Subject: Compact substation, 630 kVA

We supply power equipment to small factories and new housing estates. They want a prefabricated compact transformer substation: one housing with the 10 kV switchgear, the transformer and the 400 V distribution board, delivered wired and set down in a day. Please design one for 200 units a year.

It takes 10 kV and gives 630 kVA at 400 V, day and night, outdoors up to 40 °C. Full-load losses must stay under 7.5 kW. The 10 kV network can feed a fault of 16 kA, cleared upstream within 0.3 s; insulation is to the 12 kV class, 75 kV impulse. We need four outgoing feeders, two of 500 A and two of 350 A, and correction of a 500 kW load from power factor 0.85 to 0.95.

The plot allows 5.2 x 3.3 m with the doors shut, and 2.7 m above the pit. The pit is ours: its opening is 4.0 x 2.3 m, and all cables come up through it. The 10 kV cable has three cores of 70 mm2; the outgoing cables are single cores up to 240 mm2, 24 mm across. Site earth arrives at both ends, on M12 lugs. Our crane truck lifts 6 t, complete and filled.

Crews read meters and work the 400 V side in any weather; the 10 kV side is touched perhaps twice a year. Nobody may be able to reach live 10 kV parts, even with a door left open. Doors must open past 105° and stay there in wind. The transformer must be exchangeable on site without taking out either board. If it holds liquid, none may reach the ground. Protection is IP23, and the whole follows IEC 62271-202.

The works price should stay below €60,000. Our factory has machining, resin, plate, winding and coating shops, and steady suppliers of forgings, mouldings, pressings, extrusions, castings, ceramics and springs.

## Design

## What the ratings ask of the copper and the crane

630 kVA is 36.4 A at 10 kV and 909 A at 400 V. I aim for 4.5 % impedance, so a fault behind the transformer reaches 909 / 0.045 = 20 kA, with a first peak near 42 kA. The correction needs 500 x (0.62 - 0.33) = 145 kvar; six steps of 30 kvar give 180.

The mass estimate is 5,300 kg with oil, or 13 kN on each of four lifting points. As four slings on a stiff base rarely share evenly, any two pins must bear it all: 26 kN each, with the slings at their heads, 150 mm out. Pins of 50 mm would see 26 kN x 150 / 12,270 = 318 MPa, close to C45's yield. At 60 mm they see 184 MPa, and tempered 42CrMo4 yields at 650. Taking the whole moment alone, a sleeve of S355, 76 x 7.5 mm, would see 155 MPa, the bearer beside it 136, and two 4 mm seams between them 26 kN x 278 / 79,400 + 13 = 104 MPa. Under the transformer's 2.2 t, the bearer nearer to it would alone see 6.5 kN x 1,014 / 28,700 = 230 MPa, and S235 yields at 235. It must be made deeper, or the help of bund and floor worked out.

## Three rooms in a row

The 10 kV room is at one end, the transformer in the middle, the 400 V room at the other end. Each side of the transformer faces the board that it serves.

| Choice | Alternative | Why it loses |
|---|---|---|
| Steel housing | Concrete, 80 mm thick | Roof and walls less doors: 32 m2 x 0.08 x 2,400 = 6 t before any equipment |
| Transformer in the middle | Transformer at one end, 400 V next | The 10 kV cables must cross 1.65 m of 400 V room |
| 10 kV gear worked through end doors | Indoor aisle of 0.8 m | The roof grows from 4.6 to 5.4 m; the plot allows 5.2 |
| 400 V corridor, 1.04 m wide | Board worked from outside | Shorter, but crews stand in the rain before an open board |
| Oil transformer over a bund | Dry transformer | No bund, but dearer, and its windings breathe outside air |
| Switch with fuses for the transformer | Circuit breaker and relay | Dearer at 36 A, and the relay needs sensors and a supply |

The last two follow the price aim.

## Keeping the oil in and the heat moving

The core's net section is about 0.0327 m2. At 11.55 V a turn that gives 11.55 / (4.44 x 50 x 0.0327) = 1.6 T. The 400 V winding has 20 turns of foil, 400 x 0.9 (2.5 A/mm2); the 10 kV winding has 866 turns of 3.2 mm wire at the middle tap (2.6 A/mm2).

The tank's hollow fins offer about 23 m2 and flex as the oil swells, so it stays sealed. Under it, the bund holds 1.494 x 2.564 x 0.113 m = 433 litres, against 410 of oil.

Air enters by low louvres in all three rooms. Two thermostat-controlled fans in the transformer doors drive it out under rain cowls.

## One rotor that cannot be closed and earthed at once

Each 10 kV switch has a cast epoxy shell filled with SF6. Its rotor stands open in the middle, closed about 60° one way and earthed about 60° the other.

Two hand shafts share one spring. For 60° the hand compresses it by 18 mm, from about 1.1 to 1.76 kN, which stores 1.42 kN x 18.3 mm = 26 J. Past dead centre the spring throws a rack and the rotor, so contact speed does not depend on the operator. The displaced rack bars the other shaft.

On the transformer's switch, any blown fuse's striker releases a pawl, and a second spring opens all three poles.

## An open door is not enough

Behind the transformer doors stand locked mesh gates. Their key is trapped until the transformer's switch is earthed, and the earth stays locked on until the key returns. Magnets also hold the gates while the 400 V side is live.

Each 10 kV cable cover needs 16.5 mm of lift to come off. With the switch unearthed, a bolt stops it after 8.5 mm.

## Holding 909 A, and 42 kA for an instant

Main bars are copper 80 x 6: 909 / 480 = 1.9 A/mm2. With phases 100 mm apart, a 42 kA peak pushes with about 3.1 N/mm. Insulating clamps leave spans of 425 mm, so even as simple beams the bars see 3.1 x 425² / 8 / 480 = 146 MPa. One 13.5 mm bolt hole in the section makes that 175. Half-hard copper yields at about 200, so the bars must be ordered in that temper, and the riser joints worked out with all their holes. Supports at the cubicle sides alone, nearly 800 mm apart, would give over three times that.

## Making 200 a year

Press tools for each panel would serve only a few hundred pieces a year. Flat patterns and folds suit the volume, and one louvre tool serves all the louvred walls and doors.

| Pieces | Material | Process and what it asks |
|---|---|---|
| Base frame | S235, lifting sleeves S355 | Sawn channel and tube, welded, painted |
| Walls, doors, roof | Galvanised DX51D, mostly 1 to 2 mm | Laser or turret, folded; open trays that nest and weld |
| Fin walls | DC01, 1.5 mm | Corrugated and seam welded |
| Switch shells, rotors | Epoxy | Cast round copper contacts |
| Toggle cranks, rack | S355, 42CrMo4 | Laser-cut plate, reamed seats; rack teeth cut |
| Catch, latch hub | C45, 42CrMo4 | Investment cast, hardened where they latch |
| Bushings | Porcelain | Turned, fired, seal seats ground |
| Conductors | Mainly ETP copper | Mostly flat bar, sawn, bent, drilled |
| Bar supports | GPO-3 laminate | Routed flat plates |

Cut edges of large sheets are brushed by hand before coating.

Bought: low-voltage breakers, 12 kV fuses, arresters, capacitors, meters, fans, locks, hinges, door seals and stone wool.

## Order of assembly

1. Weld the base; fit lifting pins and earth bar.
2. Bolt on ends, walls, door sets, gates and partitions.
3. Hang core and coils from the tank cover, tank them, and lower the transformer in.
4. Lower in the 10 kV cubicles, join them and hang their covers.
5. Place the 400 V feed bars, slide the board onto them, and bolt from the corridor.
6. Fit the top rails, wire, close the board, and bolt the roof down.

## Check against the brief

| Target | Verdict |
|---|---|
| Plot 5.2 x 3.3 x 2.7 m | Met: 4.60 x 2.95 x 2.45 m over roof, fan cowls and roof lugs |
| Pit 4.0 x 2.3 m | Met: the 4.4 x 2.7 m base spans it. The pit wall covers 110 mm of the floor hatch, leaving 390 x 600 |
| 6 t | Met by estimate, 5.3 t; to be weighed, and lifted on two pins as a proof. The eaves keep the slings upright, so a spreader frame is needed, within the 0.7 t left |
| 630 kVA at 40 °C; losses under 7.5 kW | To be tested; losses estimated at 6.8 kW |
| 16 kA for 0.3 s | To be tested. The earth strap's 116 mm2 at its hole warms by about 30 K; peak forces and internal arcs need proof |
| 12 kV class, 75 kV | To be tested |
| Four feeders | Met by rating: 630 A breakers, the outer two set to 400 A; their heating in the closed board is to be tested |
| Power factor | Met: 180 kvar against 145 |
| Cable entries, two M12 earths | Met: one entry for each phase and neutral core and for each feeder's earth core, one earth boss at each end. The outermost 400 V core rises only 8 mm from the pit wall |
| 400 V work under cover | Met: corridor |
| No access to live 10 kV | Missed above the mesh gates: a gap 274 mm high stays open there, 0.94 m from the nearest 10 kV terminal, and needs a panel of mesh like the gates', as the fans draw the hottest air through it. Its place between the fan boxes, 7 mm in front of the gates, and the magnets' cables is still to be worked out. The interlocks are to be tested |
| Doors past 105°, held | Angle met: 120° on every outer door. Staying there in wind is missed: the stays hold by friction alone, and a 20 m/s gust puts some 300 N on a narrow leaf and 490 N on the corridor door. Acting 49 mm from the hinge axis, the corridor door's stay would see 490 x 515 / 49 = 5,150 N, and its 3 mm arm would buckle. Each stay needs a positive catch, and stay and hinges must bear such a load |
| Transformer exchange | Met: the roof lifts off after eight bolts and one earth lead; both boards stay. The fins pass the ends of the 400 V feed bars with only 20 mm to spare, so the lift must be guided |
| No liquid to ground | Met only cold and level: 433 litres for 410. Oil 60 K warmer fills 410 x 1.045 = 428, and a base 3 mm out of level across its width loses the other 5, so the bund must be larger |
| IP23, IEC 62271-202 | To be tested |
| €60,000 | Not costed. Fused switch, oil transformer and folded sheet serve it |
| Wired, set down in a day | To be timed on the first unit: one lift, 23 cable cores and two earths |

Some weak spots remain. The fuse trip misses a safe margin: its spring has an estimated 12 N m left where the blades part, against 7 to 10 of friction. Stalled there, the switch would arc on, so the spring must be stronger. Closing and earthing both stretch it out of the shared spring's 26 J, so that spring, the latch load and the hand's effort must be worked out afresh. The incoming cable can be earthed while the network still feeds it: only its voltage indicator and a padlock guard against that. Its earth contacts must be proven to close safely onto the 16 kA fault, a peak of 2.5 x 16 = 40 kA. From 2026 the EU bars SF6 in most new switchgear up to 24 kV, so the buyer must say whether units go there; the switch would then need another gas. There are also about 400 different pieces, though some near twins share one pattern with spare holes.

The model that follows has neither the new drive springs nor the new door stays yet, nor the mesh above the gates, nor the larger bund. All four must be in it, the bearer and bar joints settled, the price worked out, and the earthing proof and the table's open tests passed, before I release it.

design.py (build123d, millimetres) builds the pieces and their assembly, and ends with product, the parts list, where each made piece names the folder of its shop programs. Its other words: bodies: what moves as one, the first standing still; joins: how the copies of a body hold; joints: a tree, each at 0 in the pose drawn; stops: copies that meet at the end of a range; loops: pins that close a linkage; couples: gears, screws, belts and cables; followers: pushed along until they touch; springs: their two ends; order: each copy with the way it comes from, and how far; show: about six seconds of the product at work; carries: the load of its use; yearly: how many are made in a year; spec: the ratings, loads, sizes and flows of such a product; drives: what moves each axis; tools: tool points with their payload; harnesses: wires and cables with their ends, holds and runs, cut to length; fills: oil, gas, sand, potting or vacuum in a vessel, not drawn. Part 1 of 9:

FILE: design.py
"""Prefabricated compact substation, 630 kVA, 10 / 0.4 kV: MV room at -x, transformer in the middle, LV room with its corridor at +x."""
import math
from collections import defaultdict
from contextlib import contextmanager

from build123d import *


def about(size, middle=0):
    return middle - size / 2, middle + size / 2


def row(count, pitch, middle=0):
    return [middle + (k - (count - 1) / 2) * pitch for k in range(count)]


def grid(first, second):
    return [(a, b) for a in first for b in second]


def border(first, second):
    return [(a, b) for a, b in grid(first, second) if a in (first[0], first[-1]) or b in (second[0], second[-1])]


def staggered(columns, rows, pitch, middle=(0, 0)):
    return [spot for less in (0, 1) for spot in grid(row(columns - less, pitch, middle[0]), row(rows - less, pitch, middle[1]))]


def diagonal(corners, hand):
    return corners[::3] if hand > 0 else corners[1:3]


def polar(radius, angle, centre=(0, 0)):
    return centre[0] + radius * math.cos(math.radians(angle)), centre[1] + radius * math.sin(math.radians(angle))


def bearing(start, end):
    return math.degrees(math.atan2(end[1] - start[1], end[0] - start[0]))


def elbow(start, first, end, second):
    """Where two links from two points meet, to the left of the line between them."""
    span = math.dist(start, end)
    return polar(first, bearing(start, end) + math.degrees(math.acos((span ** 2 + first ** 2 - second ** 2) / (2 * span * first))), start)


# ======== Sizes ========

# ---- Enclosure. On a wall, x runs to the right as seen from outside, y inward from the outer face, z up from the ground.
LENGTH, WIDTH, EAVES = 4400, 2700, 2150
OVERHANG, FASCIA, RISE = 100, 200, 70
WALL, FRAME_T, SKIN_T, LINER_T = 40, 2, 1.5, 1.2  # sheet thicknesses
BEND_RADIUS, WIDE_RADIUS = 3, 5  # inside, of panels and of the longest folds
CLEAR, PILOT = 5.5, 3.8  # holes for the sheet screws
# Sheet and plate too large for the tumbler are brushed by hand on both faces before coating: cut edges broken 0.2 to 0.5.
BASE, BASE_FLANGE, BASE_T = 125, 65, 6  # channel 125 x 65 x 6
BEARER, BEARER_T = (50, 100), 5  # channel 100 x 50 x 5
DECK, FLOOR_T = BASE - BASE_T, 3
FLOOR = DECK + FLOOR_T
INNER_X, INNER_Y = LENGTH / 2 - BASE_FLANGE, WIDTH / 2 - BASE_FLANGE
LIFT_X, LIFT_Z, LIFT_D, LIFT_OUT = (-1638, 1132), 62, 60, 150  # any two pins bear the whole load
SLEEVE_D, SLEEVE_WALL, SLEEVE_LENGTH = 76, 7.5, 250
PIN_END = -SLEEVE_LENGTH - LIFT_OUT - 25
LIFTING_PIN = [(0, PIN_END), (LIFT_D - 6, PIN_END), (LIFT_D, PIN_END + 3), (LIFT_D, 0), (80, 0), (80, 12), (74, 15), (0, 15)]
BUND_X, BUND_LEDGE = (-1060, 440), 30  # holds 430 litres
BAY_X = BUND_X[0] - BUND_LEDGE, BUND_X[1] + BUND_LEDGE
BAY_MIDDLE, BAY_LENGTH = sum(BAY_X) / 2, BAY_X[1] - BAY_X[0]
BEARERS = [(LIFT_X[0] + SLEEVE_D / 2, 0), (BUND_X[0], 180), (BUND_X[1], 0), (LIFT_X[1] + SLEEVE_D / 2, 0), (1500, 0), (1830, 0)]  # back of the web, turn
FLOOR_SEAM, THRESHOLD, GRATING, GRATING_PITCH = 1195, 150, 25, (194, 41)
GAUGE, RAIL, RAIL_T = 660, 100, (6, 8)  # transformer rails, beam 100 x 100 x 6 x 8
HATCH, HATCH_AT = (500, 600), (-1860, 570)
EARTH_BOSS, BOSS_HIGH, EARTH_POST = (1135, 92), 22, 74  # y and z; the post stands behind it, inside the channel
EARTH_BAR, EARTH_BAR_Y = (50, 4), 1250
BOSS_LINK_X = LENGTH / 2 - BASE_T - EARTH_POST
BOSS_LINK_BOLTS, TANK_LEAD_BOLT, PE_LINK_BOLTS = (grid(xs, [EARTH_BAR_Y]) for xs in (about(4050), [350], (620, 660)))
REST_Z, END_REST, SIDE_REST = 108, -100, 1260

DOOR_X = -465  # middle of the transformer doors and of the transformer
LEAF, CORRIDOR_LEAF, GAP, LEAF_DEPTH, SKIN_DEPTH = 650, 1050, 4, 33, 28
OPENING_Z, LEAF_Z, REBATE_Z = (155, 2102), (160, 2095), (190, 2062)
PAIR, END_OPENING, CORRIDOR = 2 * LEAF + 3 * GAP, WIDTH - 2 * WALL, CORRIDOR_LEAF + 2 * GAP
CORRIDOR_X, WIDE_PANEL = LENGTH / 2 - WALL - CORRIDOR / 2, 2 * LEAF + GAP
WALLS = {"MV": (-LENGTH / 2, DOOR_X - PAIR / 2), "Middle": (DOOR_X + PAIR / 2, CORRIDOR_X - CORRIDOR / 2), "LV": (CORRIDOR_X - CORRIDOR / 2, LENGTH / 2)}
POST, POST_DEPTH, POST_BOLT, POST_SCREW = 70, 30, 56, 18
POST_MIDDLE = (BASE + EAVES) / 2
POST_SCREWS_Z = row(3, 850, POST_MIDDLE)
END_POSTS = [-(END_OPENING - POST) / 2, -PAIR / 2, PAIR / 2, (END_OPENING - POST) / 2]
WALL_BOLTS, WALL_BOLT_Y = (-340, 340), 20
LOUVRE = 60, 20, 8  # long, wide, high
VENT_Z, SCREEN = 516, 410
LOUVRE_ROWS, LEAF_COLUMNS, WALL_COLUMNS = row(12, 33, VENT_Z), row(3, 148), row(6, 154)
WALL_SCREENS, WOOL_Z, LEAF_BATT = (WALL_COLUMNS[1], WALL_COLUMNS[4]), (760, 2080), 405
PARTITION_DEPTH, PARTITION_SIDE = 32, 860
PARTITION_MIDDLE = END_OPENING - 2 * PARTITION_SIDE
PARTITION_Y = (PARTITION_MIDDLE + PARTITION_SIDE) / 2
MV_PARTITION, LV_PARTITION = WALLS["MV"][1] - POST_BOLT, 496  # their screw lines
PARTITION_BOLTS = about(2 * (PARTITION_Y - PAIR / 2 + POST_SCREW))
PARTITION_FEET = [y + d for y in (-PARTITION_Y, 0, PARTITION_Y) for d in PARTITION_BOLTS]

ROOF_X, ROOF_Y = LENGTH / 2 + OVERHANG, WIDTH / 2 + OVERHANG
ROOF_SHEET, PITCH = ROOF_X / 2, RISE / ROOF_Y
TOP_RAIL, RAIL_WEB, RAIL_REACH, CEILING_T = 40, 72, 115, 1
CROSS_RAIL_SCREWS = grid(about(PAIR - 2 * POST_SCREW), [POST_BOLT])
RAFTERS, ROOF_BOLT_Y = row(7, ROOF_SHEET / 2), WIDTH / 2 - 98
ROOF_BOND = -1960, 1160, 2010  # x of both its earth studs, y of the roof's, z of the wall's

# ---- Doors. A leaf is drawn about its middle; hand 1 is hinged on the left, -1 on the right.
SWING, LEFT_OPEN, RIGHT_OPEN = 120, 111, 101
PIVOT, KNUCKLE = (10, 8), (-GAP / 2, -8)  # axes of the concealed pivots and of the butt hinges, from the leaf's hinge edge
PIVOT_HIGH, PIVOT_PIN = 5, 25  # the pins stand 20 deep in the leaf
HINGES_Z = 325, 1195, 1950
LOCK_IN, LOCK_Z, SPINDLE_Z, CRANK, ROD_BITE = 82, 1140, 1190, 25, 18
ROD, ROD_T, ROD_Y, ROD_RAMP = 16, 4, WALL + FRAME_T + 0.5, (12, 3)
CAM_Y = ROD_Y + ROD_T + 0.5
LOCK_SCREWS_Z, GUIDE_OFF = (1085, 1110), 16  # the guides hold the rods close to the frame's lips
GUIDES_Z = REBATE_Z[0] + GUIDE_OFF, REBATE_Z[1] - GUIDE_OFF
HASP_Z, HASP_THROW = 1003, 42
BOLT_IN, BOLT_CASE, BOLT_THROW, BOLT_AXIS = 52, 185, 32, 14.5
PLATE_Z, SIGN_Z = 1606, 1147
DOOR_SWITCH, DOOR_SWITCH_Z, PAIR_SWITCH, CORRIDOR_SWITCH = (30, 18), 2040, -400, 200
LEAF_STUD, POST_STUD_Z, STUD_SEAT, RING_T = (95, 455), 470, 2, 1.5  # earthing points
STAY_Z, STAY_T, STAY_LENGTH, STAY_SLOT, STAY_SLOT_Y, STAY_POST = 232, 3, 290, 250, 58, (110, 84)
FAN_Z, FAN_BOX, FAN_BOX_DEPTH, FAN_D = 1735, 380, 100, 290
FAN_SCREWS, FAN_BOX_SCREWS = grid(about(290), about(290)), grid(about(FAN_BOX + 34), about(320))
FAN_SLOT, FAN_SLOTS, COWL = (90, 10), grid(row(3, 100), row(20, 15, FAN_Z)), (350, 125)  # the fan's outlet
AIR_SLOT, AIR_SLOTS = (100, 8), grid(row(6, 120), row(12, 14, 260))  # low in the partitions: the fans draw through the louvres of all three rooms
ACCESS, ACCESS_Z, ACCESS_BAR = (520, 725), 1076, 64
ACCESS_BOLTS = border([-228, *row(4, 96), 228], row(8, 94))

GATE_Y, GATE, GATE_Z, GATE_DEPTH = 140, 511, (284, 1694), 28
GATE_SWING, LEFT_GATE_OPEN, RIGHT_GATE_OPEN = 110, 110, 71
GATE_OPENING = 2 * GATE + 3 * GAP
GATE_MESH, GATE_HOLE, GATE_FIELDS_Z, GATE_HINGES_Z = (13, 17, 32), 17, (598, 1380), (488, 1490)
GATE_BOLT_IN, GATE_BOLT_CASE, GATE_LUG_Z = 22, 110, 1033
GATE_LOCK_IN, GATE_KEY_X, GATE_KEY_Z = 32, -9, -26  # its bolt from the left gate's upper corner, its key from the bolt's tip
PORTAL_POST, PORTAL_TOP, PORTAL_RETURN = (PAIR - POST - GATE_OPENING) / 2, 1788, 60
PORTAL_TAB, PORTAL_TABS_Z = 40, about(1150, POST_MIDDLE)

# ---- Transformer: x along the tank, LV side at -y, z = 0 on the rails. All
# 11.55 V a turn at 1.6 T; foil in star, wire in delta with taps at 866 +- 2 x 22 turns.
LV_WINDING = {"turns": 20, "wire": (400, 0.9), "cover": "film", "amps": 909, "volts": 231}
HV_WINDING = {"turns": 910, "wire": 3.2, "cover": "enamel", "amps": 21, "volts": 10500}
CORE_SHEET, GASKET_T, GASKET = 0.27, 4, 3  # gaskets as cut and as squeezed
SKID_BOLTS, SKID_BOLT_OUT = 660, 28
TANK, TANK_FLOOR, TANK_FLOOR_T, SKIRT, SKIRT_T = (1200, 470), BASE_FLANGE, 6, 100, 4
FIN_WALL, FIN_T, FIN_GAP, FIN_PITCH, FIN_RIM = 930, 1.5, 6, 45, 15
LONG_FINS, SHORT_FINS = (26, 200), (10, 120)  # count, depth
TANK_IN = TANK_FLOOR + TANK_FLOOR_T
RIM_Z, RIM, RIM_T = TANK_IN + SKIRT + FIN_WALL, 60, 10
COVER_Z, COVER_T = RIM_Z + RIM_T + 5, 8
COVER_TOP = COVER_Z + COVER_T
COVER_BOLTS = border(row(10, 142), row(5, 137))
CORE_STEPS = (210, 64), (190, 110), (160, 150), (120, 184), (70, 204)  # width of the sheets, stack
LIMBS, CORE_WINDOW, CORE_FOOT, CLAMP_PAD_T = row(3, 385), 460, 20, 2
YOKE, CORE_STACK = CORE_STEPS[0][0], CORE_STEPS[-1][1] + 2 * CLAMP_PAD_T
CORE_Z, YOKES = TANK_IN + CORE_FOOT + YOKE + CORE_WINDOW / 2, about(CORE_WINDOW + YOKE)
CLAMP_LENGTH, YOKE_BOLTS, TIE_RODS, TIE_ROD_Y = 1130, about(1070), about(385), 146
CORE_STRAP_X, CORE_STRAP_SCREW = (335, 485), (470, BASE / 2)
END_RING, BEAM, BEAM_NOTCH = 20, (YOKE - BASE) / 2, (130, 28)
LEAD_BEAM = CLAMP_LENGTH - 40, 90
LINE_LEADS, TAP_LEADS = [(72, 85), (125, -130), (125, -130)], (55, 130)  # angle on the winding, and where they rise beside its limb
COIL = CORE_WINDOW - 2 * END_RING
LV_COIL, BARRIER, HV_COIL, COIL_BULGE = (228, 270), (286.2, 293.8), (300, 372), 5  # barrier and HV winding stand off centre, round the foil's outer bar
CORE_TUBE, CORE_TUBE_ARC, LIMB_STICKS, FOOT_STICKS = (220, LV_COIL[0]), 326, about(30), (*about(54), *about(86))
STICK, INNER_GAPS, OUTER_STICKS = 10, (12, 6), row(6, 60)  # width; where the duct between foil and barrier is packed; angles between barrier and HV winding
LEAD, LEAD_T, LINK_Y, STAR_Y = 50, 8, -180, -206
START_Y = LEAD_T - math.sqrt(LV_COIL[0] ** 2 - LEAD ** 2) / 2  # inner face of the bar in the foil's first turn
LEAD_TOP = CORE_Z + 370
POLE_PITCH = 125
LV_POLES = [k * POLE_PITCH for k in (-1, 0, 1, 2)]  # L1, L2, L3, N
LV_BUSHING_Y, LV_BUSHING, STEM_BOLT_Z, FLAG_TOP = LINK_Y + 6, 62, COVER_Z - 80, COVER_TOP + 140
STEM_FLATS, STEM_PADDLE = -35, 12
STEM_END, FLAG_EARS, PINCH_BOLT = 26, 30, (37, -26)
FLAG_T, FLAG_BOSS, HV_STEM, HV_STEM_HEAD = 15, 52, (-70, 292), (24, 5)
FLAG_END = -32  # where the bar begins, from the stem
HV_BUSHINGS, HV_BUSHING, HV_STUDS = grid(row(3, 250), [120]), 232, [polar(123 / 2, 45 + 90 * k) for k in range(4)]
HV_THREAD, LV_THREAD = HV_BUSHING + 3, LV_BUSHING + 1  # the stems are plain in their seals
CAP_RELIEF, PRESSURE_RING = 11, 6  # so the cap has 8 of thread to spare, the LV nut 5
COVER_STUD_SPOTS = [(x + dx, y + dy) for x, y in HV_BUSHINGS for dx, dy in HV_STUDS]
SELECTOR_AT, SELECTOR_SCREWS, FILLER_AT, THERMOMETER_AT = (420, 0), grid([0], about(132)), (-480, 120), (-430, -110)
SELECTOR_STUDS = [(SELECTOR_AT[0] + x, y) for x, y in SELECTOR_SCREWS]
DRAIN_Z, TANK_BOSS, BONDED_SEALS = TANK_IN + 30, 25, {27: (27.3, 35, 2), 48: (48.7, 59, 3)}  # bore, outside, thickness
COVER_INSERT, COVER_INSERT_AT = (500, 104), (POLE_PITCH / 2, LV_BUSHING_Y)
FOOT_GAP, FOOT_PINS, TAP_CLEAT = 5, about(400), 30
FOOT_WIDE, FOOT_SEAT, FOOT_POSTS = 100, FOOT_GAP + 12, grid([0], about(270))
GASKET_STOP = 440, 8, COVER_Z - RIM_Z - RIM_T

# ---- MV cubicles, 12 kV 630 A: front at -y, z = 0 on the floor. All
MV_X, MV_WIDE, MV_DEEP, MV_HIGH, MV_FLANGE = -1590, 375, 750, 1950, 30
MV_FRONT, MV_AISLE, MV_LOWER, MV_DECK_T, MV_WALL_T = -MV_DEEP / 2, -520, 1400, 4, 3
MV_UNITS = {"incoming": MV_WIDE, "feeder": 0}
MV_FLANGE_SCREWS = grid(about(340), about(600))
MV_ANCHORS = {unit: grid([hand * 205], about(600)) + grid(about(280), [-420]) for unit, hand in zip(MV_UNITS, (1, -1))}
MV_FLOOR_SCREWS = [(MV_X + y, -x - MV_UNITS[unit]) for unit in MV_UNITS for x, y in MV_ANCHORS[unit]]
MV_TIES, ARC_VENT, ARC_VENT_AT = grid(about(560), (250, 1200, 1900)), (210, 280), (-40, 200)
MV_TOP_SCREWS = grid(about(340), row(5, 150))
ARC_DUCT, DUCT_MOUTHS, DUCT_OUTLETS = (300, 500), about(244), ((-240, -15), (45, 240))  # deep, wide; along y; along y, beside a bearer of the base
ARC_DUCT_X = 1.5 * MV_WIDE
WAYS_X = row(3, -70, 50)  # of the cables L1, L2, L3
CORES_X, CORES_Y = 110, (-185, -50, 235)  # the site's cable, 3 x 70 mm2, is parted in the pit; each core rises under its own pole
MV_GLANDS = grid([CORES_X], CORES_Y)
FEEDER_WAYS = grid(WAYS_X, [380])
MV_ENTRIES = [(MV_X + y, -MV_WIDE - x) for x, y in MV_GLANDS]
MV_CABLE_WAYS = [(-x, FLOOR + z) for x, z in FEEDER_WAYS]
SWITCH_Y, SWITCH_POLES, SHELL_D, SHELL_WALL, SHELL_LONG, SHELL_FLANGE, SHELL_WIDE = 20, row(3, 210), 244, 12, 660, 22, 304
MV_POLES = [SWITCH_Y + y for y in SWITCH_POLES]
SWITCH_Z, SHELL_BOLTS = MV_LOWER + MV_DECK_T + SHELL_FLANGE, grid(about(276), (-315, -105, 105, 315))
SHELL_RIB, CONTACT, CONTACT_T, BLADE, BLADE_T, BLADE_STEP = (10, 20), 40, 6, (32, 190), 4, 60
BLADE_CRANK, BLADE_SET, BLADE_FREE = (36, 64), 2, 0.2  # from and to on each arm, offset, degrees of preload: 50 N a face
HORN = 70, 105  # radii of the cable contact's horn
CONTACT_NOSE, LEAD_IN = 2, 20  # the edges that the blades meet are bevelled on both faces to this thickness, at this angle
LEADING_EDGES = {"busbar": [((CONTACT / 2, 70), (CONTACT / 2, 104))], "earth": [((-99, -1), (-68, 30))],
                 "cable": [((-CONTACT / 2, -70), (-CONTACT / 2, -104)), (polar(HORN[1] + 2, -22), polar(HORN[0] - 3, -22))]}
EARTH_BACK, EARTH_SEAT = [(-84, 62), (-106, CONTACT)], (30, 52)  # upper edge of an earth contact; the shell's boss round it, wide and high
BUSBAR_UP, TERMINAL_DOWN = 245, 270
FUSE_BODY, FUSE_CAP, FUSE_OUT = 292, (45, 33), 40  # HV fuse 292
CLIPS_Z = SWITCH_Z - TERMINAL_DOWN, SWITCH_Z - TERMINAL_DOWN - FUSE_BODY - FUSE_CAP[1]
INSULATOR, INSULATOR_Y, INSULATOR_Z, LUG_AT, SITE_LUG = 130, -32, 745, (40, 780), (45, 735)
ARRESTER, ARRESTER_X, ARRESTER_Y, ARRESTER_Z, ARRESTER_BOLT = 250, -28, -60, 440, -18  # their sheds stand 20 clear of terminations 60 across
TERMINATION, TERMINATION_D, TERMINATION_AXIS = (55, 205), 34, 8  # from the lug's hole, and over its face
INSULATOR_FOOT, INCOMING_FACE, LUG_T = FRAME_T + 10 - MV_WIDE / 2, -1.5 * CONTACT_T, 3
EARTH_STRIP_X, EARTH_STRIP, STRAP_Y, FISHPLATE_Z, FISHPLATE_BOLTS = (-157, -153), 80, (303, 343), 55, grid(about(40), [0])
MV_EARTH_Y, MV_BOSS_X, MV_EARTH_LAP = MV_DEEP / 2 - BOSS_HIGH - EARTH_BAR[1], -110, -260  # rear face of the earth bar
MV_LINK_BOLTS = grid(about(40, MV_X + MV_EARTH_Y - EARTH_BAR[1] - 70), [EARTH_BAR_Y])
EARTH_BOLTS = BOSS_LINK_BOLTS + MV_LINK_BOLTS + TANK_LEAD_BOLT + PE_LINK_BOLTS
MODULE, WHEEL_TEETH = 3, 30
DRIVE_Z = SWITCH_Z - 75
DRIVE_BACK = MV_FRONT - MV_WALL_T  # the drive's y is counted from here
GEARS_Y, DRIVE_PLATE_Y, HOOD_DEPTH = (-15, -1), (-58, -52), 84
BUSH = DRIVE_PLATE_Y[1] - DRIVE_PLATE_Y[0]
DRIVE_PILLARS, HOOD_PILLARS = [(-65, SWITCH_Z - DRIVE_Z)], [(-140, 100), (140, 480)]
DRIVE_WALL_SCREWS, END_COVER_SCREWS = grid(about(340), (1450, 1900)), grid(row(4, 200), about(352))
SHAFT_HEX, HUB_HEX, HUB, BACKLASH = 19, 19.1, 38, 0.15
FILLING_AT, SENSOR_HOLE, SENSOR_LEADS_Z = (0, 70), (-150, 10), 660
ROTOR_D, ROTOR_BUSH, GLAND_Y, BURST_AT, BURST_D = 30, (35, 12), (-367, -345, SHELL_WALL - SHELL_LONG / 2), (0, 68), 50  # bush: diameter, length
GLAND_D, ROTOR_JOURNAL, ROTOR_END, FLAG_HUB = 42, 18, 6 - HOOD_DEPTH, 28
SEAL_LEAD, SEAL_LEAD_ANGLE = 3, 20  # lead-ins for the O-rings, on the rotor's nose and in the gland's mouth (ISO 3601-2)
SEAL_LEAD_RISE = SEAL_LEAD * math.tan(math.radians(SEAL_LEAD_ANGLE))
ROTOR_PLAY, BOND_GAP = 1.5, 0.15  # at each end of the rotor; for the adhesive on each side of an earth contact
COVER_LIFT, COVER_HIGH, COVER_STUDS = 20, 1240, grid(about(340), row(3, 475, 625))
INDICATOR_AT, GAUGE_AT, INDICATOR_EARTH, FLAG_PIN_Y = (-70, 260), (0, 350), (-125, 150), -72
LEVER_SOCKET, SOCKET_D, LEVER_PRONG, LEVER_PIN_Y, LEVER_PIN_TURN = (-137, -66), 30, (12, 10), -71, -58  # prong: wide, long
LEVER_D, LEVER_Y, LEVER_REACH, LEVER_OFF, SOCKET_BORE = 14, -122, 350, 45, 18.25
CLEAT, CLEAT_Z, CLEAT_BLOCK, CLEAT_BOLTS = 24, 65, (40, 76, 25), about(52)  # for one core of the site's cable

# ---- Spring drive
# The switch shaft and the earth shaft toggle one spring. For the first half of a shaft's turn the hand charges it, and the crank's pin only
# crosses its notch in the rack; past dead centre the spring throws rack and rotor. Off its middle place the rack's edge bars the other crank.
SHAFT_TURN, SHAFT_D, SHAFT_BODY, SHAFT_END = 120, ROTOR_JOURNAL, 24, -92
SHAFTS_X, SHAFTS_APART, RACK_MIDDLE = 130, 190, 130
EARTH_SHAFT, SWITCH_SHAFT = SHAFTS = grid([SHAFTS_X], about(SHAFTS_APART, RACK_MIDDLE))
TOGGLE_D, TOGGLE_T, TOGGLE_Y, SNAP_Y = 92, 10, -15, -36
PIN_SEATS = 9.97, 11.97  # reamed under size for the dowel pins
RACK_ARM, LOCK_ARM, SPRING_ARM, STOP_ARM = (54.5, 180 + SHAFT_TURN / 2), (25, 180 + SHAFT_TURN / 2), (32, -20.5), (30, 49)  # radius, angle; on the switch shaft, open
STOP_PILLARS, SPRING_PINS = ([polar(radius, hand * angle, at) for hand, at in zip((-1, 1), SHAFTS)] for radius, angle in (STOP_ARM, SPRING_ARM))
SPRING_HEAD, SPRING_GUIDE, SPRING_EYE = (-11, 17), (18.4, 27), 12.2  # guide: diameter, end
DAMPER, DAMPER_ROD, DAMPER_STUD = (18, 85), (8, 56), 8  # diameter, length; inside the spring, it takes the surplus of each throw
SNAP_SPRING = {"wire": 5.5, "outer": 30, "active_coils": 17, "free_length": 162.5, "fitted_length": math.dist(*SPRING_PINS) - 2 * SPRING_HEAD[1], "ends": "closed"}
PITCH_LINE = MODULE * WHEEL_TEETH / 2
RACK_X, RACK_Y, RACK_LONG, RACK_TRAVEL, RACK_GAPS = (PITCH_LINE - MODULE, 112), (-9.6, -1.6), 270, 47, row(15, math.pi * MODULE, SWITCH_Z - DRIVE_Z)
RACK_NOTCH, RACK_SCREWS = (43, 58), grid([59.5], about(138, RACK_MIDDLE))
PIN_D, PIN_PLAY = 10, 0.4
RACK_THROW = -polar(*RACK_ARM)[1] - PIN_PLAY
# The feeder's catch holds the rack closed against the opening spring, until the crank's lobe lifts it, 22 degrees before dead centre.
# The rack then runs onto the crank's pin and drives it to dead centre, so that the snap spring buffers the opening.
LOBE, LOBE_ANGLES = 51, (245, 367, 380)  # radius; start, end, foot of the ramp
CATCH_AT, CATCH_NOSE, CATCH_TAIL, CATCH_PLAY, CATCH_SPRING_Y = (122, 100), (108, 160), 26, 2, -15
CATCH_PIN = polar((TOGGLE_D + PIN_D) / 2, 285, SWITCH_SHAFT)
CATCH_LIFT = bearing(CATCH_AT, CATCH_PIN) - bearing(CATCH_AT, elbow(SWITCH_SHAFT, LOBE + PIN_D / 2, CATCH_AT, math.dist(CATCH_AT, CATCH_PIN)))
EARTHED = {"incoming": False, "feeder": True}
ROTOR_THROW = math.degrees(RACK_THROW / PITCH_LINE)
KEY_THROW, KEY_BLADE, EARTH_LOCK, EARTH_LOCK_SCREWS = 19, (3, 8, 14), (-81, -21), [(-62, -14), (-32, 14)]
GUARD, PADLOCK_Y = (38, 3, 26), -16  # tube round each shaft: diameter, wall, length
# The cover's flange lies between the interlock bolt and the head of its shoulder screw, and cannot reach its keyholes unless the bolt rises 9.
# The bolt can rise only into the earth crank's notch, and its spring keeps it there while the cover is off.
INTERLOCK_AT, INTERLOCK_D, INTERLOCK_RISE = (SHAFTS_X, TOGGLE_Y, EARTH_SHAFT[1] - TOGGLE_D / 2 - 1), 12, 15
INTERLOCK_HEAD, INTERLOCK_PIN_Z, INTERLOCK_GUIDE, INTERLOCK_GUIDE_T = COVER_HIGH - FRAME_T - 0.5 - DRIVE_Z - INTERLOCK_AT[2], -21, (-62, -1), 3
RETURN_SPRING = {"wire": 1, "outer": 15, "active_coils": 7, "free_length": 57, "fitted_length": 36, "ends": "closed"}  # also under the trip button

# ---- The feeder's fuse trip, in the drive's frame. All
# Its wheel closes the rotor through a pawl, against the opening spring. A blown fuse's striker turns the trip shaft, whose lever
# lifts the pawl, and all three poles fly open. The pawl drops in again when the switch shaft is turned back.
STRIKER_D, STRIKER_TRAVEL, FUSE_END, FUSE_Y = 10, 30, FUSE_BODY / 2 + FUSE_CAP[1], -CONTACT_T / 2 - FUSE_OUT
TRIP_AT, TRIP_JOURNAL, TRIP_LEVER, TRIP_LEVER_ANGLE, TRIP_TURN = (-140, -65), 15.8, (132, 12), 52, 14
PADDLE_Z = sum(CLIPS_Z) / 2 + FUSE_END + 2 - DRIVE_Z - TRIP_AT[1]
LATCH_Y, LATCH_TURN, LATCH_D, LATCH_JOURNAL, NOTCH_Z, DOG_RADIUS = (-25.2, -15.2), 6 * 360 / WHEEL_TEETH, 48, 30, 19, 32
DOG_AT, PAWL_AT, PAWL_PIN_AT, PAWL_Y, PAWL_TAIL, PAWL_LIFT = polar(DOG_RADIUS, -BLADE_STEP), (25, 21.5), (14, 32), (-24.9, -15.1), 72, 27
ROLLER_D, CHEEK_T = 12, 5
ROLLER_AT = ROLLER_D / 2 + 0.1, PAWL_AT[1] - 0.5  # below the pivot, so that the load draws it in
OPENING_CRANK, OPENING_REACH, OPENING_Y, PAWL_SPRING_Y = 52, 270, -38, -35
PILLAR_D, SHOULDER = 16, 10
OPENING_ENDS = polar(OPENING_CRANK, LATCH_TURN - ROTOR_THROW), polar(OPENING_REACH, LATCH_TURN)
OPENING_SPRING = {"wire": 3.6, "outer": 25, "active_coils": 31, "free_length": 156, "fitted_length": math.dist(*OPENING_ENDS) - (PILLAR_D + 8) / 2, "ends": "hooks"}
PAWL_SPRING = {"wire": 0.9, "outer": 7, "active_coils": 36, "free_length": 44, "fitted_length": math.dist(DOG_AT, PAWL_PIN_AT) - (8 + 4) / 2, "ends": "hooks"}
CATCH_HOOK, CATCH_PULL = polar(CATCH_TAIL, -CATCH_LIFT, CATCH_AT), 72
CATCH_ANCHOR = polar(PAWL_SPRING["fitted_length"] + (8 + 4) / 2, CATCH_PULL, CATCH_HOOK)
SPRING_PILLAR_AT = polar(OPENING_REACH, LATCH_TURN, (0, SWITCH_Z - DRIVE_Z))
FEEDER_PILLARS = [polar((PILLAR_D + TRIP_LEVER[1]) / 2, TRIP_LEVER_ANGLE - 90, polar(50, TRIP_LEVER_ANGLE, TRIP_AT))]  # the lever rests on it
# The trip button does the same by hand: the cone on its rod lifts an arm of the trip shaft.
BUTTON_D, BUTTON_Y, BUTTON_TRAVEL, BUTTON_SEAT = 24, (-108, -80), 22, DRIVE_PLATE_Y[0] - RETURN_SPRING["fitted_length"]
TRIP_NOSE, TRIP_CONE, TRIP_STEM = 8, 18, 12
TRIP_ROD = [(TRIP_STEM, BUTTON_Y[0] + 3), (TRIP_STEM, DRIVE_PLATE_Y[1]), (TRIP_CONE, DRIVE_PLATE_Y[1]), (TRIP_CONE, 5), (TRIP_NOSE, 25), (TRIP_NOSE, 30)]  # diameters along y
BUTTON_ARM, BUTTON_ARM_Y, BUTTON_ARM_ANGLE = (36, 12), (26, 42), 22
BUTTON_AT = polar((BUTTON_ARM[1] + TRIP_NOSE + 1) / 2, BUTTON_ARM_ANGLE - 90, polar(30, BUTTON_ARM_ANGLE, TRIP_AT))

# ---- Earthing switch below the fuses, 2 kA: its crank, on the earth shaft, is near dead centre while the spring is charged, then throws it in. All
EARTHING_AT, EARTHING_D, EARTHING_BLADE, BRACKET_T = (-60, 555), 20, (165, 24), 6
UPPER_CRANK, LOWER_CRANK, CRANK_T = (35, 235), (33, -55), 12  # radius, angle
EARTHING_LINK_Y = DRIVE_BACK + BUSH + 0.5 + CRANK_T
EARTHING_LINK = math.dist(polar(*UPPER_CRANK, (SHAFTS_X, DRIVE_Z + EARTH_SHAFT[1])), polar(*LOWER_CRANK, EARTHING_AT))
UPPER_PIN = polar(UPPER_CRANK[0], UPPER_CRANK[1] + SHAFT_TURN, (SHAFTS_X, DRIVE_Z + EARTH_SHAFT[1]))  # earthed
LOWER_PIN = elbow(UPPER_PIN, EARTHING_LINK, EARTHING_AT, LOWER_CRANK[0])
EARTHING_TURN = bearing(EARTHING_AT, LOWER_PIN) - LOWER_CRANK[1]
JAW_T, JAW_Z, JAW_FREE, BRAID_TIE = 1.5, (-50, -22), 1, (-95, -30)

# ---- LV board, 400 V 1250 A: three cubicles along x, front at -y, z = 0 on the floor. All
LV_X, LV_WIDE, LV_DEEP, LV_HIGH, LV_FLANGE = 820, 800, 600, 2000, 40
LV_FRONT, LV_INSIDE, LV_OPENING = -LV_DEEP / 2, LV_WIDE - 2 * FRAME_T, LV_WIDE - 2 * LV_FLANGE
LV_UNITS = {"outgoing": -LV_WIDE, "main": 0, "capacitor": LV_WIDE}
LV_FEET = grid(about(LV_WIDE - 46), about(420))
LV_TOP_SCREWS = LV_FEET[::3]
LV_BOARD_FEET = [(unit + x, y) for unit in LV_UNITS.values() for x, y in LV_FEET]
LV_GLAND_SCREWS = grid(about(500), (-110, 160))
LV_FLOOR_SCREWS = [(LV_X - y, x) for x, y in LV_BOARD_FEET + [(LV_UNITS["outgoing"] + x, y) for x, y in LV_GLAND_SCREWS]]
LV_SEAM_Y, LV_SEAM_Z, EYE_IN = about(320), (270, 1930), 25  # bolts between the cubicles; the eye bolts, from a side's inner face
LV_EYES = grid(about(LV_INSIDE - 2 * EYE_IN), LV_SEAM_Y)
LV_DOOR, LV_DOOR_Z, LV_DOOR_DEPTH, LV_HINGES_Z, LATCH_AT = LV_OPENING - 2 * GAP, (30, 1640), 25, (250, 1420), (-321, 1000)
LV_SWINGS = {"outgoing": 150, "main": 150, "capacitor": 100}  # the last opens against the corridor's end
TONGUE, TONGUE_SLOT, METERS_Z = 86, (8, 56), 1820
BAR, BAR_T, NEUTRAL_BAR, TAIL, BAR_BEND = 80, 6, 60, 30, 8
RISER, RISER_T, RISER_BEND, LAP_PITCH = 60, 8, 10, 40
CLINCH_NUTS = {10: (14, 17.5, 7.5), 12: (17, 20.5, 8.5)}  # hole, body, height
PHASES, LV_BARS = LV_POLES[:3], 3 * LV_WIDE - 22
BAR_CLAMPS, BAR_CLAMP_T, BAR_CLAMP_Z = about(425), 16, (20, 55)  # two in each cubicle: at most 146 MPa in the bars at 42 kA peak
PAD_Y, UPPER_PADS_Z, BREAKER_PADS_Z, KNIFE_PADS_Z = (65, 80), 1380, 850, 1075
MAIN_Y, MAIN_Z = row(3, 100, PAD_Y[1]), 1680  # rear faces of the busbars
SPREAD_Z = KNIFE_PADS_Z - (MAIN_Z - UPPER_PADS_Z)
NEUTRAL_Y, NEUTRAL_Z, PE_Z = 250, 200, 115
LOW_BARS = (NEUTRAL_Z, BAR_T), (PE_Z, EARTH_BAR[1])
SUPPORT_SCREWS, NEUTRAL_SCREWS = grid(about(274, MAIN_Y[1] - BAR_T / 2), about(40)), grid(about(24, NEUTRAL_Y - BAR_T / 2), (62, 265))
BAR_CLAMP_BOLTS = [(0, y) for y, _ in SUPPORT_SCREWS[::2]]
CRADLE, BREAKER_Z, BREAKER_FEET, RACKING = 440, (900, 1330), grid(about(470), (-200, -40)), 50
KNIFE_Z, KNIFE_PIVOT, KNIFE_OPEN = (1130, 1325), (35, 1160), 60
KNIFE_SCREWS = [(-195, 1155), (195, 1155), (-195, 1300), (195, 1300)]
KNIFE_LEVER, KNIFE_LEVER_ANGLE, KNOB_D = 335, 180 - KNIFE_OPEN / 2, 40
SHIELD_Y, SHIELD_Z, SHIELD_HIGH = -237, 850, 1580  # rear face, middle and height of the plate before the outgoing gear
SHIELD_SCREWS_X = about(LV_OPENING - 24)
SHIELD_SCREWS = grid(SHIELD_SCREWS_X, (*about(240), *about(1480)))
COMB_SHIELD_Y, COMB_SHIELD_Z = -200, (1020, LV_DOOR_Z[1] - FRAME_T)
SHIELD_FIXINGS = {"main": (SHIELD_Y, (200, 850, 1410)), "capacitor": (COMB_SHIELD_Y, (1130, 1550))}
WAYS, DEVICE_Y, DEVICE_HIGH, DEVICE_PAD_Y, TAIL_RISE = (-285, -140, 140, 285), -140, 255, (-167, -159), 115
WAY_POLES, ISOLATOR, ISOLATOR_POLES, DEVICE_SCREWS = row(3, 45), 210, row(3, 66), [(-22, -75), (22, 75)]
DEVICE_PAD, DEVICE_PAD_BACK = DEVICE_HIGH / 2 + 20, [y - DEVICE_Y for y in DEVICE_PAD_Y]
WAYS_Z, ISOLATOR_Z = SPREAD_Z - TAIL_RISE - DEVICE_PAD, MAIN_Z - TAIL_RISE - DEVICE_PAD
# The outgoing cables are parted in the pit: each core, up to 240 mm2, rises straight to its own lug.
LV_CORE = 24
LV_CORES_Y = DEVICE_PAD_Y[0] - LV_CORE / 2 - 1, NEUTRAL_Y - BAR_T - LV_CORE / 2 - 1
EARTH_WAYS = [way - math.copysign(WAY_POLES[2], way) for way in WAYS]  # beside the neutrals
LV_GLANDS = [(way + pole, LV_CORES_Y[0]) for way, pole in grid(WAYS, WAY_POLES)] + grid([*WAYS, *EARTH_WAYS], LV_CORES_Y[1:])
FRAME_BOSS_Y, FRAME_LINK_BOLT, DOOR_BOND, LV_BOND_CUT = 170, 340, (285, -262, 560), 300  # the bond's studs: x on the door, y on the side, z
DIN_RAIL, DIN_SCREWS, STEP_RAILS_Z, AUX_RAIL_Z = 650, about(600), (1080, 800), 500
DIN_DEEP, POLE, TERMINAL_Y, DEVICE_TOP = 7.5, 18, -24, 45  # modular devices
STEPS_X, AUXILIARIES = row(6, 90), {"Terminal block": -190, "Gate supply": -90, "Surge protector": 0, "Auxiliary breaker": 120}
CONTACTOR, CAPACITOR_TOP = (75, 125, 95), 315
STEP_BAR, STEP_BAR_T, STEP_BAR_PITCH, STEP_PIN, COMB_MOUTH = 25, 3, 14, (7, 12), (8, 4)
SHELF_Y, SHELF_Z, CAPACITORS = -90, 180, list(zip(STEPS_X, about(110) * 3))
FEED_Z, FLAG_LAP, FEED_END = DECK + RAIL + FLAG_TOP - FLOOR, LV_X - DOOR_X + LV_BUSHING_Y + FLAG_END - BAR / 2, 830
FEED_DROP_Y, CT_Y = 170, 225
BAR_WINDOW, BAR_WINDOW_AT, BAR_WINDOW_SCREWS = (520, 80), (POLE_PITCH / 2, FLOOR + FEED_Z + BAR_T / 2), grid(about(550), about(80))
ACCESSORY_SCREWS, HEATER_Z, THERMOSTAT_Z, LV_HEATER_X, LAMP = about(100), 450, 1750, 200, 350

BRIDGE, TIE_SLOT, TIE_SLOTS = (30, 6, 4), (8, 3), 10  # bridge: long, wide, high
RAIL_TIES, CROSS_RAIL_TIES, RAIL_TIE_Z, RAIL_PLATE_TIES, RAIL_PLATE_TIE_Z = row(13, 320), row(8, 320), 19, row(7, 90), 92
TRUNK_Z, TRUNK_TIES, DROP_TIES_Z, TRUNK_HOLE = 2110, about(440), row(4, 380, 1270), (330, 1970)
RISER_Y, RISER_TIES_Z, CROSSING_TIES_Y, CROSSINGS_Z = -250, row(7, 140, 1200), row(3, 120, 30), (360, 1490, TRUNK_HOLE[1] - FLOOR)
SIDE_HOLE, PANEL_LOOM_Z, FUSE_TERMINAL_Z = (-200, 1800), -110, -135
TERMINAL_WAYS = dict(enumerate(("aux L1", "N", "PE") * 4 + ("aux L1", "N") * 4 + ("PE",), 1))  # from the left; like ways are cross-connected
TERMINAL_PITCH = 6
FAN_CABLE_HOLE, DUCT, DUCTS_Z, DUCT_LONG, DUCT_HOLE_Z = (120, 30), (40, 25), (1385, 1740), 300, 140
DUCT_AT = (PAIR - POST - DUCT[0]) / 2, WALL + 26
FAN_CABLE_CUTS = {"front": (55, 525, 138, 522, 345), "rear": (55, 480, 138, 337, 345)}  # free lengths between ends and holds
BOND_CUT, SCREEN_CLIPS_Z, SCREEN_CLIPS_Y = 275, (480, 330), row(3, 180, 100)
MV_CABLE_CUTS = (740, 510, 840), (510, 505, 835), (320, 525, 845)
CABLE_BEARER_Z, CABLE_BEARER_OUT, CABLE_TIES, MV_CABLE = 900, 180, row(3, 160, -25), 24


# ======== Features that the pieces are built from. Each works on the open BuildPart. ========
# A span is (from, to) along an axis; points and spots give the other two coordinates, in the order x, y, z.
CUT = Mode.SUBTRACT


def push(sketch, axis, span, mode=Mode.ADD, at=Location()):
    """Extrudes a sketch over a span."""
    plane = {"X": Plane.YZ.offset(min(span)), "Y": Plane.XZ.offset(-max(span)), "Z": Plane.XY.offset(min(span))}[axis]
    plane = Plane(at * plane.location)
    extrude(plane * sketch, amount=abs(span[1] - span[0]), dir=plane.z_dir, mode=mode)


def block(x, y, z, mode=Mode.ADD):
    with Locations(tuple(sum(span) / 2 for span in (x, y, z))):
        Box(*(abs(b - a) for a, b in (x, y, z)), mode=mode)


def rod(d, axis, span, spots=((0, 0),), mode=Mode.ADD):
    with BuildSketch() as sketch:
        with Locations(*spots):
            Circle(d / 2)
    push(sketch.sketch, axis, span, mode)


def drill(d, axis, span, spots=((0, 0),)):
    rod(d, axis, span, spots, CUT)


def pad(size, axis, span, spots=((0, 0),), radius=0, turn=0, mode=Mode.ADD):
    with BuildSketch() as sketch:
        with Locations(*spots):
            if radius * 2 == min(size):
                SlotOverall(max(size), min(size), rotation=turn + 90 * (size[1] > size[0]))
            elif radius:
                RectangleRounded(*size, radius, rotation=turn)
            else:
                Rectangle(*size, rotation=turn)
    push(sketch.sketch, axis, span, mode)


def window(size, axis, span, spots=((0, 0),), radius=0, turn=0):
    pad(size, axis, span, spots, radius, turn, CUT)


def arm(length, wide, span):
    """A round-ended bar along x from the origin, facing y."""
    pad((length + wide, wide), "Y", span, [(length / 2, 0)], wide / 2)


def arc_slot(radius, angles, wide, span, mode=CUT):
    with BuildSketch(mode=Mode.PRIVATE) as slot:
        SlotArc(Edge.make_three_point_arc(*[polar(radius, angle) for angle in (angles[0], sum(angles) / 2, angles[1])]), wide)
    push(slot.sketch, "Y", span, mode)


def tie_slots(span, spots, upright=False):
    """Pairs of slots through a web that faces y, for a bundle along x or an upright one."""
    slots = [(x + off * upright, z + off * (not upright)) for x, z in spots for off in about(TIE_SLOTS)]
    window(TIE_SLOT, "Y", span, slots, TIE_SLOT[1] / 2, 90 * upright)


def hexagon(flats, axis, span, mode=Mode.ADD, turn=0):
    with BuildSketch() as sketch:
        RegularPolygon(flats / 2, 6, major_radius=False, rotation=turn)
    push(sketch.sketch, axis, span, mode)


def prism(points, axis, span, mode=Mode.ADD, radius=0, at=Location()):
    with BuildSketch() as sketch:
        Polygon(*points, align=None)
        if radius:
            fillet(sketch.vertices(), radius)
    push(sketch.sketch, axis, span, mode, at)


def turned(profile):
    """Revolves (diameter, z) points about z."""
    with BuildSketch(Plane.XZ) as sketch:
        Polygon(*[(d / 2, z) for d, z in profile], align=None)
    revolve(sketch.sketch, Axis.Z)


def bent(points, t, axis, span, radius=None, at=Location()):
    """A bent strip. One face follows the points; the metal lies to their left, or to their right if t is negative. Inside radius: one thickness."""
    points, radius = [Vector(p) for p in points], radius or abs(t)
    ways = [(b - a).normalized() for a, b in zip(points, points[1:])]
    lefts = [Vector(-way.Y, way.X) for way in ways]
    edges = [Edge.make_line(points[k], points[k] + lefts[k] * t) for k in (0, -1)]
    for off in (0, t):
        last = points[0] + lefts[0] * off
        for corner, a, b in zip(points[1:], lefts, lefts[1:]):
            reach = max(t, 0) + radius if a.cross(b).Z > 0 else min(t, 0) - radius
            centre = corner + (a + b) * (reach / (1 + a.dot(b)))
            arc = [centre + left * (off - reach) for left in (a, (a + b).normalized(), b)]
            edges += [Edge.make_line(last, arc[0]), Edge.make_three_point_arc(*arc)]
            last = arc[2]
        edges.append(Edge.make_line(last, points[-1] + lefts[-1] * off))
    push(Face(Wire(edges)), axis, span, at=at)


def tray(x, y, z, t, web, without="", radius=BEND_RADIUS):
    """A folded tray within outside spans: its web on one side ("-Y"), a flange on each side round it but those left out ("+Z -Z")."""
    box, deep, radius = dict(zip("XYZ", map(sorted, (x, y, z)))), web[1], max(radius, t)
    face, tip = box[deep] if web[0] == "-" else box[deep][::-1]
    first, second = [axis for axis in "XYZ" if axis != deep]
    for across, along in ((first, second), (second, first)):
        low, high = box[across]
        points = [(low, tip)] * ("-" + across not in without) + [(low, face), (high, face)] + [(high, tip)] * ("+" + across not in without)
        span = box[along][0] + (radius + t) * ("-" + along not in without), box[along][1] - (radius + t) * ("+" + along not in without)
        side = t if tip > face else -t
        if across > deep:
            points, side = [p[::-1] for p in points], -side
        bent(points, side, along, span, radius)


def section(kind, size, wall, axis, span):
    """A stock section: a box about the axis, or a channel or angle with its back or corner on the axis."""
    a, b = size
    if kind == "box":
        pad(size, axis, span, radius=2 * wall)
        window((a - 2 * wall, b - 2 * wall), axis, span, radius=wall)
    elif kind == "channel":
        prism([(0, 0), (a, 0), (a, wall), (wall, wall), (wall, b - wall), (a, b - wall), (a, b), (0, b)], axis, span)
    else:
        prism([(0, 0), (a, 0), (a, wall), (wall, wall), (wall, b), (0, b)], axis, span)


# ======== Standard parts ========
HEX = {6: (10, 4, 5.2), 8: (13, 5.3, 6.8), 10: (16, 6.4, 8.4), 12: (18, 7.5, 10.8), 16: (24, 10, 14.8), 30: (46, 18.7, 15)}  # across flats, head, nut


def hex_bolt(d, length):
    with BuildPart() as p:
        hexagon(HEX[d][0], "Z", (0, HEX[d][1]))
        rod(d, "Z", (-length, 0))
    return p.part


def hex_nut(d):
    with BuildPart() as p:
        hexagon(HEX[d][0], "Z", (0, HEX[d][2]))
        drill(d, "Z", (0, HEX[d][2]))
    return p.part


def cap_screw(d, length, key):
    with BuildPart() as p:
        rod(1.5 * d + 1, "Z", (0, d))
        rod(d, "Z", (-length, 0))
        hexagon(key, "Z", (0.45 * d, d), CUT)
    return p.part


def pan_screw(d, length, head, high, point=0):
    with BuildPart() as p:
        tip = [(1, -length), (d, point - length)] if point else [(d, -length)]
        turned([(0, -length), *tip, (d, 0), (head, 0), (head, 0.55 * high), (0.65 * head, high), (0, high)])
        for turn in (0, 90):
            window((0.5 * head, 1), "Z", (0.45 * high, high), turn=turn)
    return p.part


# ======== Base ========
def base_channel(length, feet, sleeves=(), rest=None):
    """Web outward, mitred at both ends; the top flange is tapped M8 for the walls."""
    with BuildPart() as p:
        section("channel", (BASE_FLANGE, BASE), BASE_T, "X", about(length))
        for end in about(length):
            prism([(end, 0), (end, BASE_FLANGE), (end - math.copysign(BASE_FLANGE, end), BASE_FLANGE)], "Z", (0, BASE), CUT)
        drill(8, "Z", (DECK, BASE), feet)
        for x in sleeves:
            drill(SLEEVE_D, "Y", (0, BASE_T), [(x, LIFT_Z)])
        if rest:
            drill(8, "Y", (0, BASE_T), [(rest, REST_Z)])
    return p.part


def side_fixings(hand, beside=0):
    """Where the walls and posts of the front (1) or the rear (-1) are screwed to base and top rail."""
    walls = [(sum(WALLS[name]) / 2 + x, WALL_BOLT_Y) for name in WALLS if hand < 0 or name != "LV" for x in WALL_BOLTS]
    posts = [(x + beside, POST_BOLT) for x in (*about(PAIR, DOOR_X), WALLS["LV"][0])]
    return [(hand * x, y) for x, y in walls + posts]


def make_front_channel():
    return base_channel(LENGTH, side_fixings(1), LIFT_X, SIDE_REST)


def make_rear_channel():
    return base_channel(LENGTH, side_fixings(-1), [-x for x in LIFT_X])


def make_end_channel():
    return base_channel(WIDTH, grid(END_POSTS, [POST_BOLT]), rest=END_REST)


def make_cross_channel():
    with BuildPart() as p:
        section("channel", BEARER, BEARER_T, "Y", about(WIDTH - 2 * BASE_T))
    return p.part


def make_lifting_sleeve():
    with BuildPart() as p:
        rod(SLEEVE_D, "Y", (0, SLEEVE_LENGTH))
        drill(SLEEVE_D - 2 * SLEEVE_WALL, "Y", (0, SLEEVE_LENGTH))
    return p.part

def make_lifting_pin():
    """Draws out of its sleeve for the sling, as far as its cross pin lets it."""
    with BuildPart() as p:
        turned(LIFTING_PIN)
        drill(10, "Y", about(LIFT_D), [(0, PIN_END + 20)])
    return p.part


def make_bund():
    """The corners are seam welded."""
    with BuildPart() as p:
        tray(about(BUND_X[1] - BUND_X[0]), about(2 * INNER_Y), (3, DECK), 3, "-Z", radius=WIDE_RADIUS)
    return p.part


def make_transformer_rail():
    with BuildPart() as p:
        block(about(BAY_LENGTH), about(RAIL), (0, RAIL))
        window(((RAIL - RAIL_T[0]) / 2, RAIL - 2 * RAIL_T[1]), "X", about(BAY_LENGTH), grid(about((RAIL + RAIL_T[0]) / 2), [RAIL / 2]))
        drill(17.5, "Z", (RAIL - 8, RAIL), grid(about(SKID_BOLTS, DOOR_X - BAY_MIDDLE), about(2 * SKID_BOLT_OUT)))
    return p.part


def floor_plate(x, screws=(), windows=()):
    with BuildPart() as p:
        block(x, about(2 * INNER_Y), (0, FLOOR_T))
        drill(13.5, "Z", (0, FLOOR_T), EARTH_BOLTS)
        window((12, 64), "Z", (0, FLOOR_T), grid(about(2 * BOSS_LINK_X - 6), EARTH_BOSS[:1]), 6)
        if screws:
            drill(6, "Z", (0, FLOOR_T), screws)
        for size, spot in windows:
            window(size, "Z", (0, FLOOR_T), [spot], 10)
    return p.part


def make_mv_floor():
    screws = grid([MV_PARTITION], PARTITION_FEET) + grid([HATCH_AT[0]], about(HATCH[1] + 24, HATCH_AT[1])) + MV_FLOOR_SCREWS
    vents = [((ARC_VENT[1] + 40, ARC_VENT[0] + 40), (MV_X + ARC_VENT_AT[1], -x - ARC_VENT_AT[0])) for x in MV_UNITS.values()]
    vents += [((high - low, ARC_DUCT[0] - 50), (MV_X + (low + high) / 2, -ARC_DUCT_X - ARC_DUCT[0] / 2 - 15)) for low, high in DUCT_OUTLETS]
    return floor_plate((-INNER_X, BAY_X[0]), screws, [(HATCH, HATCH_AT), *grid([(70, 70)], MV_ENTRIES), *vents])


def make_lv_floor():
    return floor_plate((BAY_X[1], FLOOR_SEAM), grid([LV_PARTITION], PARTITION_FEET) + LV_FLOOR_SCREWS, [((70, LV_OPENING - 18), (LV_X - y, LV_UNITS["outgoing"])) for y in LV_CORES_Y])


def make_corridor_floor():
    return floor_plate((FLOOR_SEAM, INNER_X))


def make_threshold_plate():
    with BuildPart() as p:
        block(about(BAY_LENGTH), about(THRESHOLD), (0, FLOOR_T))
        drill(13.5, "Z", (0, FLOOR_T), [(x - BAY_MIDDLE, y - INNER_Y + THRESHOLD / 2) for x, y in EARTH_BOLTS])
    return p.part


def make_hatch_cover():
    with BuildPart() as p:
        pad((HATCH[0] + 40, HATCH[1] + 50), "Z", (0, FLOOR_T), radius=10)
        window((100, 11), "Z", (0, FLOOR_T), grid([0], about(440)), 5.5)
        drill(6.6, "Z", (0, FLOOR_T), grid([0], about(HATCH[1] + 24)))
    return p.part


def grating(bars):
    with BuildPart() as p:
        block(about(BAY_LENGTH - 6), about(GRATING_PITCH[1] * (bars - 1) + 3), (0, GRATING))
        window((190, 38), "Z", (0, GRATING), grid(row(8, GRATING_PITCH[0]), row(bars - 1, GRATING_PITCH[1])))
    return p.part


def make_outer_grating():
    return grating(19)


def make_inner_grating():
    return grating(14)


def make_earth_bar():
    with BuildPart() as p:
        block(about(2 * INNER_X - 170), about(EARTH_BAR[0]), (0, EARTH_BAR[1]))
        drill(13.5, "Z", (0, EARTH_BAR[1]), [(x, 0) for x, _ in EARTH_BOLTS])
    return p.part


def make_earth_boss():
    with BuildPart() as p:
        turned([(12, 0), (36, 0), (36, BOSS_HIGH - 2), (32, BOSS_HIGH), (12, BOSS_HIGH)])
    return p.part


def make_earth_post():
    with BuildPart() as p:
        rod(36, "Z", (0, EARTH_POST))
        drill(10.2, "Z", (EARTH_POST - 28, EARTH_POST))
        drill(12, "Z", (EARTH_POST - 20, EARTH_POST))
    return p.part


def make_mv_boss_link():
    """From the earth post up through the floor to the earth bar; x = 0 on the post's face."""
    (wide, t), reach, side = EARTH_BAR, BOSS_LINK_X - BOSS_LINK_BOLTS[1][0], EARTH_BAR_Y - EARTH_BOSS[0]
    thick = FLOOR + t, FLOOR + 2 * t
    with BuildPart() as p:
        bent([(0, EARTH_BOSS[1] - wide / 2), (0, thick[1]), (reach, thick[1])], -t, "Y", about(wide), 6)
        block(about(wide, reach), (-wide / 2, side + wide / 2), thick)
        drill(13.5, "X", (0, t), [(0, EARTH_BOSS[1])])
        drill(13.5, "Z", thick, [(reach, side)])
    return p.part


def make_lv_boss_link():
    with BuildPart() as p:
        add(make_mv_boss_link())
        mirror(about=Plane.YZ, mode=Mode.REPLACE)
    return p.part
